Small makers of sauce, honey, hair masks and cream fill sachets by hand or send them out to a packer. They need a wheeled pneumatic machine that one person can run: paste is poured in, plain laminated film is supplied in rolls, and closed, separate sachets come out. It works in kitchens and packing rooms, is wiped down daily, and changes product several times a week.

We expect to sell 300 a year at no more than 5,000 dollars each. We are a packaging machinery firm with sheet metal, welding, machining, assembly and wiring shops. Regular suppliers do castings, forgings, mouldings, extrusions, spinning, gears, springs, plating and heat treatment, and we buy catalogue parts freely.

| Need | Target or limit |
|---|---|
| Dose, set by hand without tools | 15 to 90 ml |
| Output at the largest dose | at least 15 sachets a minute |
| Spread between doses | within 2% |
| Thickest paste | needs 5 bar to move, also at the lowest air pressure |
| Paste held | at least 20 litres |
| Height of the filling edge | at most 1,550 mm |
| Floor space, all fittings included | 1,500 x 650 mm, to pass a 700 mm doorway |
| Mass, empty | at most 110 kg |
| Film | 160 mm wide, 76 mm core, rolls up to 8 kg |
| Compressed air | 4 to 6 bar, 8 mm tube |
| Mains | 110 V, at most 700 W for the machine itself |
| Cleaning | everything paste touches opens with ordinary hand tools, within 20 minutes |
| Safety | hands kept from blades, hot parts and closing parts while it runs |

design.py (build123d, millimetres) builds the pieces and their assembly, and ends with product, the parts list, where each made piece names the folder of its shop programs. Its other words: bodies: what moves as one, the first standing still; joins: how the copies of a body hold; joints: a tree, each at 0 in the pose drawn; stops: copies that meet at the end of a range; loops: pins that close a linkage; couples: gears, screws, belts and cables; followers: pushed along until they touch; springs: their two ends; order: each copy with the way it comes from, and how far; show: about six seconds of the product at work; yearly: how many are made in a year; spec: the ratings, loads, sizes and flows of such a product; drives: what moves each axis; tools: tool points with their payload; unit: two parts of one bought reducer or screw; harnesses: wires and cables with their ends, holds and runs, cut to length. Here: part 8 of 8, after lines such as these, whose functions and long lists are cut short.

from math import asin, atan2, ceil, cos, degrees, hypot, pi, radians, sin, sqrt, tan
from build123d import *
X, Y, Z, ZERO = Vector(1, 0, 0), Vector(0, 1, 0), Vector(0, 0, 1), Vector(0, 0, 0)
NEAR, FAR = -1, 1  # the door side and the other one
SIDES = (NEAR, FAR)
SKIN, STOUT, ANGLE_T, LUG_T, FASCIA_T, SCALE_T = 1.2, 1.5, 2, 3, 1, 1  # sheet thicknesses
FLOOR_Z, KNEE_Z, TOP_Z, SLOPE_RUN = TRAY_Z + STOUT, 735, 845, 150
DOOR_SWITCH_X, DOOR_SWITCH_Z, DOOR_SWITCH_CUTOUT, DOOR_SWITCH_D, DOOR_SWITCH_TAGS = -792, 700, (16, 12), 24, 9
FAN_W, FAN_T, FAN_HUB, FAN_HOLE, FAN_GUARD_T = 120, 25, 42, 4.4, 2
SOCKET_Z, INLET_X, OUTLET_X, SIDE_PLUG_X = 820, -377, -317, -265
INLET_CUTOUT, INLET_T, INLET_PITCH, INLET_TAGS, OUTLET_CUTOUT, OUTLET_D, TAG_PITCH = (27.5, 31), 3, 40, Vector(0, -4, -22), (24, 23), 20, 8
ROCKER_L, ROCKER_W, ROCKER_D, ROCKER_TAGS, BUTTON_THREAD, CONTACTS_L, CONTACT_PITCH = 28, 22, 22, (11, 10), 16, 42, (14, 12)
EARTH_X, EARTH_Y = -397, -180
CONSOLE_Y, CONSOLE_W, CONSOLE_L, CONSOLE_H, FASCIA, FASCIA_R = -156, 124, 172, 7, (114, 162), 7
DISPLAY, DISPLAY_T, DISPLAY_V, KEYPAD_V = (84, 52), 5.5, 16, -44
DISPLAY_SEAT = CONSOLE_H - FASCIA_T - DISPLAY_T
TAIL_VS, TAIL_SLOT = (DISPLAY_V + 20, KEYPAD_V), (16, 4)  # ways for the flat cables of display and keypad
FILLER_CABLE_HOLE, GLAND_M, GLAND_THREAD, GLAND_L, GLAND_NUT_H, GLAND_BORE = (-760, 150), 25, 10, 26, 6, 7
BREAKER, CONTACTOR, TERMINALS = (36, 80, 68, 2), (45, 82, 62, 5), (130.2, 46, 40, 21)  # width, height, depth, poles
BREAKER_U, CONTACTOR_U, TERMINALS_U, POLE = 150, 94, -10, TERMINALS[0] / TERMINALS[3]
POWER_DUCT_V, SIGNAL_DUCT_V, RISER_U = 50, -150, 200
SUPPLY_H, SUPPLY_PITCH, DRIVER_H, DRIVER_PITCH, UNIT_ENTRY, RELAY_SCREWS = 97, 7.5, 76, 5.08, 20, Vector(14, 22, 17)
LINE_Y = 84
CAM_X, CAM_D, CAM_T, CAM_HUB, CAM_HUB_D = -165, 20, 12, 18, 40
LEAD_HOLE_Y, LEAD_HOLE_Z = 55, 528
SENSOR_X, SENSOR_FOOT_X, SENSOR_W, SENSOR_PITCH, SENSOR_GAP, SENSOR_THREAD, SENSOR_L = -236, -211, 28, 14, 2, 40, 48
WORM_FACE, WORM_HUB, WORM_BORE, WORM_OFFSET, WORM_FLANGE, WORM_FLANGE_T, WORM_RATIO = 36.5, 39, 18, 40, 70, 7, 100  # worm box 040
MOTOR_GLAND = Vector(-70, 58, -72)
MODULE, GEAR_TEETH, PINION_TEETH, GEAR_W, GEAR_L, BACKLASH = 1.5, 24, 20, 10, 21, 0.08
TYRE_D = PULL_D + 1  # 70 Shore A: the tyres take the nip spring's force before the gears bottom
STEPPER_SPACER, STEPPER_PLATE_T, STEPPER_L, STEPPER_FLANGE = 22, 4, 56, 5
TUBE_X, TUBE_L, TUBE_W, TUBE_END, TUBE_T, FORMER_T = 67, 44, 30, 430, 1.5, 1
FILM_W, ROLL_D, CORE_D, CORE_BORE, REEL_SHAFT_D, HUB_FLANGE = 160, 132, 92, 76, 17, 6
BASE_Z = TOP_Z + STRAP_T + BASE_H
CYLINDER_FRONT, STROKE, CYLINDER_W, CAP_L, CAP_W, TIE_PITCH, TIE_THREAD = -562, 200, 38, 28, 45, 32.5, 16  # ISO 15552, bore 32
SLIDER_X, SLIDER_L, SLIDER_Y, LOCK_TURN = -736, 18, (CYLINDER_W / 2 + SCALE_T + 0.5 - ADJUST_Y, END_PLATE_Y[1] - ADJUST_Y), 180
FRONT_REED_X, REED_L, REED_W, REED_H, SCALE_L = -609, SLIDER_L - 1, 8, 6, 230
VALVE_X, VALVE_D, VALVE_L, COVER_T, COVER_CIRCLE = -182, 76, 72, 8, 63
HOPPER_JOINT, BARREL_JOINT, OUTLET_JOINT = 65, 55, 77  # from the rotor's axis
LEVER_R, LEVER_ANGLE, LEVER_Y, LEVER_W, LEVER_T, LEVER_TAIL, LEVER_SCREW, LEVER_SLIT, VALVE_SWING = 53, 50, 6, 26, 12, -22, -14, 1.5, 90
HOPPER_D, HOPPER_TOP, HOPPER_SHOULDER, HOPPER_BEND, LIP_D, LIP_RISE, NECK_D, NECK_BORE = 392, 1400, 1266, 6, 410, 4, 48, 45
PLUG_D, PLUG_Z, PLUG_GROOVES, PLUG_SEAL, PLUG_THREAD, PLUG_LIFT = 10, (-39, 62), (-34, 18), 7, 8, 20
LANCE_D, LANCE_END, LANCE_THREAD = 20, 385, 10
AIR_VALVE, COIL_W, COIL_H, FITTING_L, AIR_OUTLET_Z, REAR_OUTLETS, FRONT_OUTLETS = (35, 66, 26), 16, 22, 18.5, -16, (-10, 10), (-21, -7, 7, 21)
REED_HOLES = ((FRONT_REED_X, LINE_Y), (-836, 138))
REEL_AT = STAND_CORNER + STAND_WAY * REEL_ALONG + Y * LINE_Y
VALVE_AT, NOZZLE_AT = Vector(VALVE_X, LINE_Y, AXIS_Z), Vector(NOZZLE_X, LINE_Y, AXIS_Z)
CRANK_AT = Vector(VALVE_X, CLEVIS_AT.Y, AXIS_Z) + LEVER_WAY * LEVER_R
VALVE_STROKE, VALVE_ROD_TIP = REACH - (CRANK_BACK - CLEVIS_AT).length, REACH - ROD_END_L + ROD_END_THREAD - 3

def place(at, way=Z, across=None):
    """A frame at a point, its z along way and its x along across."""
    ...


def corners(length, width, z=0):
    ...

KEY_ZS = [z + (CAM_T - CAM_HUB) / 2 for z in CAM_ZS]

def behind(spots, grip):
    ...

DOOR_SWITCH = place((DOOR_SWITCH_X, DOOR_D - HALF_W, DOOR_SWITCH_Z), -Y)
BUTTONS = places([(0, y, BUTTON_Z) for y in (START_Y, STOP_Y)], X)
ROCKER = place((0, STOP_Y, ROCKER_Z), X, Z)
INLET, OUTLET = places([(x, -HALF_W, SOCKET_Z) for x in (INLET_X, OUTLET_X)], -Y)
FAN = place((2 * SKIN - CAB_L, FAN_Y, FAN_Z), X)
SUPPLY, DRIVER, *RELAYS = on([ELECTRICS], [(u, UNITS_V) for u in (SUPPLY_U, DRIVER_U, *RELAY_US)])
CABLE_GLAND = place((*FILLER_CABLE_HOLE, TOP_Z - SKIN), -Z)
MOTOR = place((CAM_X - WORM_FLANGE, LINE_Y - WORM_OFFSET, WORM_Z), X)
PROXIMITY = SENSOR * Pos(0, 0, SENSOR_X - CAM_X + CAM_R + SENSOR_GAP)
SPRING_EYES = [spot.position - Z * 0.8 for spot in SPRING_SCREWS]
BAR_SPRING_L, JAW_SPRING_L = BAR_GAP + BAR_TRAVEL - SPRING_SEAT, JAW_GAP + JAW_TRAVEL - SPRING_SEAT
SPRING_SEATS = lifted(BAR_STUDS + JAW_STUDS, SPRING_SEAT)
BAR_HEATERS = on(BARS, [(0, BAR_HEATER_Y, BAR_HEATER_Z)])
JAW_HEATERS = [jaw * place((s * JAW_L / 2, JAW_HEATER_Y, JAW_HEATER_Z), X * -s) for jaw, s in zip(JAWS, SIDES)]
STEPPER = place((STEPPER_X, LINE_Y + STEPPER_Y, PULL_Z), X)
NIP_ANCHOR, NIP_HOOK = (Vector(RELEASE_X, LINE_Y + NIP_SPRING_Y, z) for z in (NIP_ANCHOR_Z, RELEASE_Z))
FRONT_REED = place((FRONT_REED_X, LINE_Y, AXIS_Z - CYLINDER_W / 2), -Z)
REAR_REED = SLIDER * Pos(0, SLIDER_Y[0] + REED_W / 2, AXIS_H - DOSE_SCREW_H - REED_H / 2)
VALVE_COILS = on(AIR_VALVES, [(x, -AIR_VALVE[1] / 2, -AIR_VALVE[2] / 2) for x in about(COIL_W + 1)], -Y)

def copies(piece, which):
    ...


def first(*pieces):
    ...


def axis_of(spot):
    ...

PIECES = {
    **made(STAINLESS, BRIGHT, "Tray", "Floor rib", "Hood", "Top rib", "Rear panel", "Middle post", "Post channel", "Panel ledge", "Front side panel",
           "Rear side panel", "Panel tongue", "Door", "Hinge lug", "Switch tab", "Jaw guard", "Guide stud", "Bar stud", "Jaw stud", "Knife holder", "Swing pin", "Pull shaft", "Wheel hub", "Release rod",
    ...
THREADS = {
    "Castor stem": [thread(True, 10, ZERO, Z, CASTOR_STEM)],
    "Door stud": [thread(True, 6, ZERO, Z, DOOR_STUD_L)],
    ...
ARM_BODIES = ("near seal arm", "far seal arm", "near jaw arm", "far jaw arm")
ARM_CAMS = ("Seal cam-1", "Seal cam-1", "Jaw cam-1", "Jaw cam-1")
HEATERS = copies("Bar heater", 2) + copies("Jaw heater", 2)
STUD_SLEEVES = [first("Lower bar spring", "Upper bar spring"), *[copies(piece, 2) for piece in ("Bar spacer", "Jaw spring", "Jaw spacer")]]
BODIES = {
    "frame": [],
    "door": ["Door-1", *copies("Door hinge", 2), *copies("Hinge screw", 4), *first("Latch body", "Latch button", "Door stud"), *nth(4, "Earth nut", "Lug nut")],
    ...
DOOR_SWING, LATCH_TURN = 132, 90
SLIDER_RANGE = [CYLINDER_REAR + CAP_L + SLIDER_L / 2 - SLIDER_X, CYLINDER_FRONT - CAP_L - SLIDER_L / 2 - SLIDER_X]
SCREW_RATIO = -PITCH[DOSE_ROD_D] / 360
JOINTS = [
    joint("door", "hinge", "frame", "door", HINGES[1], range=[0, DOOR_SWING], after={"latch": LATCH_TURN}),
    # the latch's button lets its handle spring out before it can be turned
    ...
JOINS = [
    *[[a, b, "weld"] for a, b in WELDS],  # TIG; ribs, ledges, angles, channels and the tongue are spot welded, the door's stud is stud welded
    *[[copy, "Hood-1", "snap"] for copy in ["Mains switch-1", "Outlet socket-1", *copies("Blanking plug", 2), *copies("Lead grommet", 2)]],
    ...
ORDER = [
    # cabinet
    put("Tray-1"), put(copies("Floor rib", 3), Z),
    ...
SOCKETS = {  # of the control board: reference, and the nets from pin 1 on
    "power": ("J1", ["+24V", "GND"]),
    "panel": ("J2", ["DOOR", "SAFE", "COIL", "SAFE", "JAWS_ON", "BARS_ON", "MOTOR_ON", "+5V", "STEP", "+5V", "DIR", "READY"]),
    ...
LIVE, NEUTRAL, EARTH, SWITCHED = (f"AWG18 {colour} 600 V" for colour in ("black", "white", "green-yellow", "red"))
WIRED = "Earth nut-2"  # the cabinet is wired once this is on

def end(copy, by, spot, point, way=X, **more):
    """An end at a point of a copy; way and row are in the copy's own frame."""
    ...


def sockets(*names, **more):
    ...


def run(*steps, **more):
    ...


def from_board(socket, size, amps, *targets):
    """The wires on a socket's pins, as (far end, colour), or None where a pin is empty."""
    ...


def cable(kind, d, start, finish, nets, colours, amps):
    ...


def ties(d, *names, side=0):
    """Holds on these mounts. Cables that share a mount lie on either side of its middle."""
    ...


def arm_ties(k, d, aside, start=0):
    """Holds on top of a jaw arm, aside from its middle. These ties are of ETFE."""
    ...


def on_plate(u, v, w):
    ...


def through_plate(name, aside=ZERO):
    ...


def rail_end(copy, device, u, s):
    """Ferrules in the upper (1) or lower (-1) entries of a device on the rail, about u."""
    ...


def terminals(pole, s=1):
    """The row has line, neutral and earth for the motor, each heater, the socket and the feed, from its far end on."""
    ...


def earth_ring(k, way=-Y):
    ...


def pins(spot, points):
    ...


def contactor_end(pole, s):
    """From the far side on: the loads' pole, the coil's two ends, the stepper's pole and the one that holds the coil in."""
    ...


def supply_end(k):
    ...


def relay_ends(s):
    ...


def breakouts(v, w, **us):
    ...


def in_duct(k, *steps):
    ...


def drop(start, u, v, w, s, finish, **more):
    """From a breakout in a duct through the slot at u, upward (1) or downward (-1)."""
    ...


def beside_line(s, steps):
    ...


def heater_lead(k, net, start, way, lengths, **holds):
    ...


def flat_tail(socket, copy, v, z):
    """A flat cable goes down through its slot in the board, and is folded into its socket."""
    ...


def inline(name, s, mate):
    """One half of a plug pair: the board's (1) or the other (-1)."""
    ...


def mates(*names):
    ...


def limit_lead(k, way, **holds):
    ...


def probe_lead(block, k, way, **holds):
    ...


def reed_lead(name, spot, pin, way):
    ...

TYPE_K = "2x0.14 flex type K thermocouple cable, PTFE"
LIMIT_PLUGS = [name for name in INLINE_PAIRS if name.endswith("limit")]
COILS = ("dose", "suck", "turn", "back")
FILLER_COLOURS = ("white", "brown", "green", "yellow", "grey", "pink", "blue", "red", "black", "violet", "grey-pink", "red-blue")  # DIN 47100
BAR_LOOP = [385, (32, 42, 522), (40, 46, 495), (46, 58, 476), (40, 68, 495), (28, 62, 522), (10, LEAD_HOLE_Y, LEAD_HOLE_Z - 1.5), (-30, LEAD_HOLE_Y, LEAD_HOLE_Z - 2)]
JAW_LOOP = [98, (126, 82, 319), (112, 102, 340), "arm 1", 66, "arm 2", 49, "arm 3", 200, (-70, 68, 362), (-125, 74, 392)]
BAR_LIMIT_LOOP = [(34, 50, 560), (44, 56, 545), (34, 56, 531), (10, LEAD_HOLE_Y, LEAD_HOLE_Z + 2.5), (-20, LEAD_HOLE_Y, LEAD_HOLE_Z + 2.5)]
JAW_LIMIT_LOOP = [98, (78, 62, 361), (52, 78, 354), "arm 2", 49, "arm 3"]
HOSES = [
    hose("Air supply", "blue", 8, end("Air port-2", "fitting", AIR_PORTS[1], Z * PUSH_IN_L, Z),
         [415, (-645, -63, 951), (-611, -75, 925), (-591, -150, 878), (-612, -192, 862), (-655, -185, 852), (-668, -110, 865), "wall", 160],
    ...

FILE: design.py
MAINS = {
    "name": "Mains", "after": WIRED,
    "ends": {"inlet": end("Mains inlet-1", "spade 4.8", INLET, INLET_TAGS, -Z, row=-X, pitch=TAG_PITCH), "socket": end("Outlet socket-1", "spade 4.8", OUTLET, Z * -OUTLET_D, -Z, row=X, pitch=TAG_PITCH),
             "switch": end("Mains switch-1", "spade 4.8", ROCKER, Z * -ROCKER_D, -Z, row=X, pins=pins(ROCKER, corners(*ROCKER_TAGS, -ROCKER_D))), "stud": earth_ring(2),
             "breaker": rail_end("Breaker-1", BREAKER, BREAKER_U, 1), "row": terminals(17), "earth": terminals(21)},
    "holds": {**ties(7.5, "mains", "mains slope", "switch high", "switch low"), "inlet tee": {"at": (-372, -165, 808), "along": Y}, "breaker tee": {"at": (-425, -150, 805), "along": -X}},
    "runs": [run("inlet", 53, (INLET_X, -198, 816), "inlet tee"), run("socket", 95, (OUTLET_X, -198, SOCKET_Z), (-335, -182, 815), "inlet tee"),
             run("stud", 90, (-400, -208, 815), (-390, -195, 798), "inlet tee"),
             run("inlet tee", 160, (-330, -160, 810), "mains", 163, (-160, -228, 830), "mains slope", 143, (-30, -222, 742), "switch high", 91, "switch low",
                 175, (-40, -200, 565), (-75, -155, 570), "switch", cover="sleeve"),
             run("inlet tee", 60, "breaker tee"), run("breaker tee", 48, "breaker"), run("breaker tee", 150, (-445, -80, 800), "earth"), run("breaker tee", 180, (-450, -60, 805), "row")],
    "wires": [["L_INLET", "inlet.1", "switch.1", LIVE, 4.5], ["L_SWITCH", "switch.3", "breaker.1", LIVE, 4.5],
              ["N_INLET", "inlet.3", "switch.2", NEUTRAL, 4.5], ["N_SWITCH", "switch.4", "breaker.2", NEUTRAL, 4.5],
              ["PE", "inlet.2", "stud.1", EARTH], ["PE", "stud.1", "earth.1", EARTH],  # earth is the middle tag of inlet and socket
              ["L", "row.1", "socket.3", LIVE, 1], ["N", "row.2", "socket.1", NEUTRAL, 1], ["PE", "row.3", "socket.2", EARTH]],
}

PANEL = {
    "name": "Panel", "after": "Earth nut-1",
    "ends": {"breaker": rail_end("Breaker-1", BREAKER, BREAKER_U, -1), "contactor": contactor_end(1, -1), "supply": supply_end(-4),
             "row": terminals(18.5, -1), "jaws": terminals(10, -1), "bars": terminals(7, -1), "motor": terminals(1, -1), **relay_ends(1), "stud": earth_ring(1)},
    "holds": breakouts(POWER_DUCT_V, 12, a=97, b=47, c=-3, d=-28, e=-53, f=-78, g=-128),
    "runs": [in_duct(1, "a", "b", "c", "d", "e", "f", "g"),
             *[drop(start, u, POWER_DUCT_V, 14, s, finish) for start, u, s, finish in (
                 ("a", 160, 1, "breaker"), ("a", 85, -1, "supply"), ("a", 85, 1, "contactor"), ("b", 35, 1, "row"), ("c", -15, 1, "jaws"), ("d", -40, 1, "bars"),
                 ("e", -65, 1, "motor"), ("f", -90, -1, "relay 1"), ("g", -140, -1, "relay 2"), ("g", -190, -1, "relay 3"), ("g", -140, 1, "stud"))]],
    "wires": [["L", "breaker.1", "row.4", LIVE, 4.5], ["N", "breaker.2", "row.5", NEUTRAL, 4.5], ["PE", "row.6", "stud.1", EARTH],
              ["L", "row.1", "supply.1", LIVE, 0.7], ["N", "row.2", "supply.2", NEUTRAL, 0.7], ["PE", "row.3", "supply.3", EARTH],
              ["LOADS", "contactor.1", "relay 1.2", LIVE, 4.3], ["LOADS", "relay 1.2", "relay 2.2", LIVE, 2.5], ["LOADS", "relay 2.2", "relay 3.2", LIVE, 1.6],
              ["JAWS", "relay 1.1", "jaws.1", SWITCHED, 1.8], ["BARS", "relay 2.1", "bars.1", SWITCHED, 0.9], ["MOTOR", "relay 3.1", "motor.1", SWITCHED, 1.6]],
}

CONTACTOR_FEED = {
    "name": "Contactor feed", "after": "Earth nut-1", "ends": {"row": terminals(19), "contactor": contactor_end(1, 1)},
    "runs": [run("row", 85, on_plate(48, 208, 30), on_plate(66, 214, 30), "contactor")], "wires": [["L", "row.1", "contactor.1", LIVE, 4.3]],
}

DOOR_BOND = {
    "name": "Door bond", "after": "Hinge screw-4", "ends": {"plate": earth_ring(3), "door": earth_ring(4, Y)},
    "runs": [run("plate", 260, (-425, -170, 290), (-455, -200, 255), (-482, -225, 290), "door")], "wires": [["PE", "plate.1", "door.1", "AWG14 green-yellow flex"]],
}

CONTROL = {
    "name": "Control", "after": WIRED,
    "ends": {**sockets("power", "panel"), "supply": supply_end(2), **relay_ends(-1),
             "pole": contactor_end(4.5, 1), "contactor": contactor_end(3.5, -1),
             **{name: end("Stepper driver-1", "ferrule", DRIVER, (k * DRIVER_PITCH, -DRIVER_H / 2, UNIT_ENTRY), -Y, row=X, pitch=DRIVER_PITCH) for name, k in (("pulses", -6.5), ("driver", 1.5))},
             "door": end("Door switch-1", "spade 4.8", DOOR_SWITCH, Z * -DOOR_SWITCH_D, -Z, row=X, pitch=DOOR_SWITCH_TAGS), "fan": end("Fan frame-1", "lead", FAN, (40, FAN_W / 2, 8), Y)},
    "holds": {**ties(7.5, "trunk", "trunk high", "trunk low"), **ties(3.6, "fan front", "fan middle", "fan rear", "fan high", "fan side", "fan low"),
              "console": {"at": (-185, -165, 785), "along": X},
              **breakouts(SIGNAL_DUCT_V, 18, a=145, b=22, c=-28, d=-78, e=-128), **breakouts(POWER_DUCT_V, 30, f=147), "riser": {"at": on_plate(RISER_U, 25, 28), "along": Z}},
    "runs": [run("power", 65, "console"), run("panel", 65, "console"),
             run("console", 130, "trunk", 215, (-370, -120, 790), "trunk high", 147, "trunk low", 215, (-362, -145, 475), *through_plate("control"), on_plate(160, -135, 26), "a", cover="spiral"),
             in_duct(2, "a", "b", "c", "d", "e"),
             *[drop(start, u, SIGNAL_DUCT_V, 18, 1, finish) for start, u, finish in (
                 ("b", 10, "driver"), ("c", -40, "pulses"), ("d", -90, "relay 1"), ("e", -140, "relay 2"), ("e", -190, "relay 3"))],
             run("a", on_plate(RISER_U, SIGNAL_DUCT_V, 18), "riser", dressed=True), run("riser", on_plate(RISER_U, POWER_DUCT_V, 30), "f", dressed=True, cover="sleeve"),
             drop("f", 135, POWER_DUCT_V, 28, -1, "supply", cover="sleeve"), drop("f", 110, POWER_DUCT_V, 28, 1, "contactor", cover="sleeve"),
             run("f", *[on_plate(u, v, 26) for u, v in ((135, 54), (135, 75), (124, 95), (124, 222), (CONTACTOR_U + 13.5, 222))], "pole", dressed=True, cover="sleeve"),
             run("riser", 290, on_plate(RISER_U, 200, 28), "fan front", 119, "fan middle", 122, "fan rear", 180, "fan high", 96, "fan side", 96, "fan low", 74, "fan", cover="sleeve"),
             run("fan rear", 190, (-785, -160, 730), "door")],
    "wires": [*from_board("power", "AWG20", 0.3, ("supply.4", "red"), ("supply.1", "black")),
              *from_board("panel", "AWG22", 0.4, ("door.2", "orange"), ("contactor.1", "orange"), ("contactor.2", "blue"), ("relay 1.1", "orange"), *[(f"relay {k}.2", "blue") for k in (1, 2, 3)],
                          ("pulses.1", "violet"), ("pulses.2", "grey"), ("pulses.3", "violet"), ("pulses.4", "brown"), ("pole.2", "yellow")),
              *[["SAFE", start, finish, "AWG22 orange", 0.4] for start, finish in (("contactor.4", "relay 3.1"), ("relay 3.1", "relay 2.1"), ("relay 2.1", "relay 1.1"))],
              ["+24V", "supply.5", "pole.1", "AWG20 red", 1.2], ["DRIVE", "contactor.3", "driver.2", "AWG20 red", 1.2], ["GND", "supply.2", "driver.1", "AWG20 black", 1.2],
              ["+24V", "supply.6", "door.1", "AWG22 red", 0.4], ["+24V", "supply.7", "fan.1", "AWG22 red", 0.13], ["GND", "supply.3", "fan.2", "AWG22 black", 0.13]],
}

PUSH_BUTTONS = {
    "name": "Buttons", "after": WIRED, "holds": {"tee": {"at": (-85, -160, 675), "along": Z}},
    "ends": {**sockets("buttons"), **{name: end(f"Contact block-{k}", "ferrule", spot, (s * CONTACT_PITCH[0] / 2, 0, CONTACTS_L), Z, row=Y, pitch=CONTACT_PITCH[1])
                                      for k, (name, spot, s) in enumerate(zip(("start", "stop"), behind(BUTTONS, SKIN), SIDES), 1)}},
    "runs": [run("buttons", 95, "tee", cover="sleeve"), run("tee", 60, "start"), run("tee", 65, "stop")],
    "wires": from_board("buttons", "AWG22", 0.4, ("start.1", "red"), ("start.2", "green"), ("stop.1", "orange"), ("stop.2", "orange")),
}

SENSORS = {
    "name": "Sensors", "after": WIRED,
    "ends": {**sockets("limits", "cam"), **sockets("bar input", "jaw input", keyed="coding pins"), **mates(*LIMIT_PLUGS, "bar probe", "jaw probe"),
             "switch": end("Proximity switch-1", "lead", PROXIMITY, Z * SENSOR_L, Z)},
    "holds": {**ties(4, "leg outside"), **ties(7, "front high"), "tee": {"at": (-60, -95, 685), "along": (-1, -1, 0)}},
    "runs": [*[run(name, length, "front high") for name, length in zip((*LIMIT_PLUGS, "bar probe", "jaw probe"), (76, 82, 71, 76, 86, 82))],
             run("switch", 205, (-290, 40, 350), (-240, -25, 355), "leg outside", 372, (-150, -60, 470), (-55, -80, 570), "front high"), run("front high", 72, "tee", cover="spiral"),
             *[run("tee", length, socket) for socket, length in (("limits", 108), ("cam", 93), ("bar input", 66), ("jaw input", 77))]],
    "wires": [*from_board("limits", "AWG22", 0.4, ("near bar limit.1", "white"), ("far bar limit.2", "white"), None, ("near jaw limit.1", "white"), ("far jaw limit.2", "white")),
              *[[f"NEAR_{block.upper()}_OK", f"near {block} limit.2", f"far {block} limit.1", "AWG22 white", 0.4] for block in ("bar", "jaw")]],
    "cables": [*[cable(TYPE_K, 2, f"{block} probe", f"{block} input", SOCKETS[f"{block} input"][1], ("yellow", "red"), 0) for block in ("bar", "jaw")],
               cable("3x0.14 cable", 3.8, "switch", "cam", SOCKETS["cam"][1], ("brown", "black", "blue"), 0.02)],
}

FILLER_FEED = {
    "name": "Filler feed", "after": WIRED, "ends": {**sockets("filler"), "plug": inline("filler", 1, "Filler.plug")},
    "holds": ties(5.8, "filler front", "filler rib", "filler middle", "filler bend", "filler rear"),
    "runs": [run("plug", 185, (-745, 146, 730), (-725, 140, 760), (-718, 134, 815), "filler rear", 135, "filler bend", 143, "filler middle", 150, (EARTH_X, -50, 824), "filler rib",
                 101, "filler front", 158, (-220, -86, 818), (-175, -120, 782), "filler")],
    "cables": [cable("12x0.14 cable", 5.8, "filler", "plug", SOCKETS["filler"][1], FILLER_COLOURS, 0.13)],
}

FILLER = {
    "name": "Filler", "after": "Air screw-2",
    "ends": {"plug": {**inline("filler", -1, "Filler feed.plug"), "fitted_in_place": True, "after": "Strap nut-4"}, **mates("front reed", "rear reed"),
             **{name: end(f"Valve coil-{k}", "lead", VALVE_COILS[k - 1], (0, -COIL_H / 2, 21), -Y) for k, name in enumerate(COILS, 1)}},
    "holds": {"gland": {"by": "Cable gland-1", "at": (CABLE_GLAND * Pos(0, 0, GLAND_L / 2)).position, "along": Z, "after": "Strap nut-4"},
              **ties(3, "base wall"), "tee": {"at": (*FILLER_CABLE_HOLE, TOP_Z + 16), "along": Z}, "coils": {"at": (-728, 125, 858), "along": (1, -1, 0)}},
    "runs": [run("front reed", 95, (-612, 190, 860), "base wall", 130, (-730, 185, 874), "tee"), run("rear reed", 80, (-765, 180, 876), "tee"),
             run("tee", 60, (-748, 141, 876), "coils"), *[run("coils", length, name) for name, length in zip(COILS, (50, 60, 100, 120))],
             run("tee", 32, "gland", 50, "plug", cover="sleeve")],
    "wires": [[net, f"plug.{k + 1}", f"{(*COILS, 'front reed', 'rear reed')[k // 2]}.{k % 2 + 1}", f"AWG24 {colour}", 0.13]
              for k, (net, colour) in enumerate(zip(SOCKETS["filler"][1], FILLER_COLOURS))],
}

SENSOR_LEADS = [
    limit_lead(1, [235, *beside_line(NEAR, BAR_LIMIT_LOOP), (-32, -30, 522)]),
    limit_lead(2, [165, *beside_line(FAR, BAR_LIMIT_LOOP), "deck", 187, (-38, 20, 518), (-36, -44, 524)], **ties(2.6, "deck")),
    limit_lead(3, [*beside_line(NEAR, JAW_LIMIT_LOOP), 232, (-53, 24, 358), (-52, 10, 386), (-42, -24, 395), (-12, -68, 409), "front inner", 102], **arm_ties(3, 2.6, -2, 1), **ties(2.6, "front inner", side=1)),
    limit_lead(4, [*beside_line(FAR, JAW_LIMIT_LOOP), 120, (-58, 140, 360), (-40, 112, 380), "jaw plate", 240, (-12, -25, 384), (-9, -85, 410), "front outer", 102],
               **arm_ties(4, 2.6, -2.5, 1), **ties(2.6, "jaw plate", "front outer")),
    probe_lead("bar", 1, [280, *beside_line(NEAR, [(38, 46, 600), (52, 50, 580), (52, 60, 545), (36, 60, 530), (10, LEAD_HOLE_Y + 2.5, LEAD_HOLE_Z + 1.5), (-20, LEAD_HOLE_Y + 2.5, LEAD_HOLE_Z + 1.5)]),
                          (-44, -26, 516)]),
    probe_lead("jaw", 2, [80, *beside_line(NEAR, [(50, 54, 364), (36, 72, 352)]), "arm 2", 49, "arm 3", 242, (-52, 29, 358), (-50, 13, 391), (-40, -24, 400), (-12, -72, 405), "front inner", 106],
               **arm_ties(3, 2, -4.6, 1), **ties(2.6, "front inner", side=-1)),
    reed_lead("front", FRONT_REED * Pos(0, 0, REED_H), 9, [110, (*REED_HOLES[0], BASE_Z - 15), (-604, 98, 864)]),
    reed_lead("rear", REAR_REED * place((-REED_L / 2, 1.5, REED_H / 2), -X), 11,
              [390, (-785, 118, 955), (-820, 134, 938), (*REED_HOLES[1], BASE_Z + 6), (*REED_HOLES[1], BASE_Z - 8), (-850, 110, 890), (-856, 65, 875), (-858, 110, 855), (-856, 170, 856)]),
]

HARNESSES = [
    *HOSES, MAINS, PANEL, CONTACTOR_FEED, DOOR_BOND, CONTROL, PUSH_BUTTONS, SENSORS, FILLER_FEED, FILLER, *SENSOR_LEADS,
    flat_tail("display", "Display-1", TAIL_VS[0], DISPLAY_SEAT), flat_tail("keypad", "Keypad-1", KEYPAD_V, CONSOLE_H),
    *[heater_lead(k, "BARS", end(HEATERS[k - 1], "lead", BAR_HEATERS[k - 1], (0, 4, -5), Y), BAR_LOOP, lengths) for k, *lengths in ((1, 255, 66, 250), (2, 225, 66, 275))],
    *[heater_lead(k, "JAWS", end(HEATERS[k - 1], "lead", JAW_HEATERS[k - 3], (5, 0, -5)), JAW_LOOP, lengths, **arm_ties(k, 4.8, 2))
      for k, *lengths in ((3, 272, 139, 305), (4, 245, 139, 330))],
    {"name": "Motor", "after": WIRED, "ends": {"motor": end("Motor case-1", "lead", MOTOR, MOTOR_GLAND, Y), "row": terminals(2)}, "holds": ties(6.5, "motor low", "motor middle", "motor high"),
     "runs": [run("motor", 190, (-345, -5, 365), "motor low", 172, (-385, 145, 425), "motor middle", 131, "motor high", 280, (-370, 168, 685), *through_plate("motor"), (-455, 125, 775), "row")],
     "cables": [cable("3x0.75 cable", 6.5, "motor", "row", ("MOTOR", "N", "PE"), ("black", "white", "green-yellow"), 1.6)]},
    {"name": "Stepper", "after": WIRED, "holds": ties(5.5, "leg 5", "stepper plate"),
     "ends": {"motor": end("Stepper case-1", "lead", STEPPER, (0, 20, -STEPPER_L), -Z),
              "driver": end("Stepper driver-1", "ferrule", DRIVER, (4.5 * DRIVER_PITCH, -DRIVER_H / 2, UNIT_ENTRY), -Y, row=X, pitch=DRIVER_PITCH)},
     "runs": [run("motor", 82, "leg 5", 270, (-290, 150, 460), (-360, 75, 448), "stepper plate", 270, (-365, -60, 445), *through_plate("stepper"), on_plate(60, -124, 32), "driver")],
     "cables": [cable("4x0.5 cable", 5.5, "motor", "driver", ("A+", "A-", "B+", "B-"), ("black", "green", "red", "blue"), 2.8)]},
]

BAG_L = 160  # holds 150 ml, for the full dose of 100
DRAW = -360 * BAG_L / (pi * TYRE_D) * GEAR_TEETH / PINION_TEETH

product = {
    "name": "Paste sachet form-fill-seal machine",
    "yearly": 300,  # an estimate
    "pieces": {name: {**piece, **({"threads": THREADS[name]} if name in THREADS else {})} for name, piece in PIECES.items()},
    "bodies": BODIES,
    "joins": JOINS,
    "joints": JOINTS,
    "stops": [
        {"joint": "door", "at": 0, "between": ["Door-1", "Switch tab-1"]},
        {"joint": "door", "at": DOOR_SWING, "between": ["Door-1", "Middle post-1"]},
        {"joint": "swing", "at": 0, "between": copies("Wheel tyre", 2)},
        {"joint": "dose slider", "at": SLIDER_RANGE[0], "between": ["Dose slider-1", "Drive rear cap-1"]},
        {"joint": "dose slider", "at": SLIDER_RANGE[1], "between": ["Dose slider-1", "Drive front cap-1"]},
        {"joint": "dose lock", "at": LOCK_TURN, "between": ["Dose lock screw-1", "Dose guide-1"]},
    ],
    "loops": [{"between": ["valve rod", "rotor"], "at": CRANK_AT, "axis": Y}],
    "couples": [
        {"follows": "motor", "drive": "camshaft", "ratio": WORM_RATIO, "between": ["Worm-1", "Worm wheel-1"], "unit": True},
        {"follows": "far wheel", "drive": "film feed", "ratio": -PINION_TEETH / GEAR_TEETH, "between": ["Pull gear-2", "Pinion-1"]},
        {"follows": "near wheel", "drive": "far wheel", "ratio": -1, "between": ["Pull gear-1", "Pull gear-2"]},
        {"follows": "dose slider", "drive": "handwheel", "ratio": SCREW_RATIO, "between": ["Dose slider-1", "Dose screw-1"]},
    ],
    "followers": [
        *[{"joint": name, "between": [f"Cam roller-{k}", cam], "toward": -1} for k, (name, cam) in enumerate(zip(ARM_BODIES, ARM_CAMS), 1)],
        {"joint": "sprung bar", "between": ["Seal bar-1", "Seal bar-2"], "toward": -1},
        {"joint": "sprung jaw", "between": ["Knife jaw-1", "Anvil jaw-1"], "toward": -1},
        {"joint": "swing", "between": ["Release rod-1", "Eccentric-1"], "toward": -1},
    ],
    "springs": [
        {"copy": "Seal return spring-1", "from": ["near seal arm", SPRING_EYES[0]], "to": ["far seal arm", SPRING_EYES[1]]},
        {"copy": "Jaw return spring-1", "from": ["near jaw arm", SPRING_EYES[2]], "to": ["far jaw arm", SPRING_EYES[3]]},
        {"copy": "Nip spring-1", "from": ["frame", NIP_ANCHOR], "to": ["swing", NIP_HOOK]},
        *[{"copy": copy, "from": [body, stud.position], "to": [arm, stud.position + axis_of(stud) * gap]}
          for sleeves, studs, body, arm, gap in ((STUD_SLEEVES[0], SPRING_SEATS[:2], "sprung bar", "near seal arm", BAR_SPRING_L),
                                                 (STUD_SLEEVES[2], SPRING_SEATS[2:], "sprung jaw", "near jaw arm", JAW_SPRING_L)) for copy, stud in zip(sleeves, studs)],
    ],
    "drives": [  # the cylinders are rated at 5 bar and peak at 6: the dosing one as it pushes, the others as they pull
        {"joint": "camshaft", "by": first("Motor case", "Motor shaft"), "rated": 30, "peak": 45, "speed": 99, "brake": False},
        {"joint": "film feed", "by": first("Stepper case", "Stepper shaft"), "rated": 0.9, "peak": 1.2, "speed": 1080, "brake": False},
        {"joint": "dose", "by": first("Drive cylinder", "Drive rod"), "rated": 400, "peak": 480, "speed": 250, "brake": False},
        {"joint": "valve", "by": first("Valve cylinder", "Valve cylinder rod"), "rated": 205, "peak": 245, "speed": 300, "brake": False},
        {"joint": "nozzle", "by": first("Nozzle cylinder", "Nozzle cylinder rod"), "rated": 130, "peak": 155, "speed": 200, "brake": False},
    ],
    "tools": [{"on": "Hopper-1", "at": [VALVE_X, LINE_Y, HOPPER_SHOULDER], "payload_kg": 30}, {"on": "Reel hub-1", "at": REEL_AT, "payload_kg": 8}],
    "harnesses": HARNESSES,
    "order": ORDER,
    "show": [
        {"move": {"valve": VALVE_STROKE, "nozzle": PLUG_LIFT}, "seconds": 0.7},
        {"move": {"dose": STROKE, "film feed": DRAW, "reel": 360 * BAG_L / (pi * ROLL_D)}, "seconds": 1.5},
        {"move": {"valve": 0, "nozzle": 0}, "seconds": 0.7},
        {"move": {"camshaft": -90}, "seconds": 1.3},
        {"move": {"camshaft": -180, "dose": 0}, "seconds": 1.5},
    ],
    "spec": {
        "size": [1270, 570, HOPPER_TOP], "volts": 110, "watts": 500,
        "grams": 85000,  # an estimate, with the hopper empty
        "mates": [["Hood-1", "22 hole", BUTTONS[0].position, X], ["Stepper plate-1", "NEMA 23 mount"], ["Lower deck-1", "worm box 040 drive"],
                  ["Motor case-1", "IEC 63 B14 motor", MOTOR.position, -X], ["Worm box-1", "IEC 63 B14 input"], ["Upper deck-1", "UCFL 204 frame"],
                  ["Cylinder front plate-1", "ISO mounting 32"], ["Cylinder rear plate-1", "ISO mounting 32"], ["Camshaft-1", "keyed shaft 20", [CAM_X, LINE_Y, KEY_ZS[0]], Z],
                  ["Seal cam-1", "keyed hub 20"], ["Air port-1", "push-in 8"], ["Sensor bracket-1", "sensor bracket M12"]],
        "work": [{"drive": "dose", "by": "fluid", "out": "dose", "travel": STROKE, "newtons": 310, "rated": 400},
                 {"drive": "valve", "by": "fluid", "out": "rotor", "travel": VALVE_SWING, "newtons": 3000, "rated": 205}],
        "loads": [{"in": "Barrel-1", "bar": 9}, {"on": "Hopper-1", "newtons": 300, "way": -Z}, {"on": "Reel shaft-1", "newtons": 80, "way": -Z, "at": REEL_AT}],
        "hot": {**dict.fromkeys(HEATERS[:2], 150), **dict.fromkeys(HEATERS[2:], 240)},
        "flows": [{"of": "paste", "bar": 0, "in": VALVE_AT + Z * HOPPER_JOINT, "out": VALVE_AT - X * (2 * BARREL_JOINT), "open": {"valve": 0}, "shut": {"valve": VALVE_STROKE}, "bore": 18},
                  {"of": "paste", "bar": 9, "in": VALVE_AT - X * (2 * BARREL_JOINT), "out": [TUBE_X, LINE_Y, LANCE_END + 5],
                   "open": {"valve": VALVE_STROKE, "nozzle": PLUG_LIFT}, "shut": {"valve": VALVE_STROKE, "nozzle": 0}, "bore": 3}],
    },
}
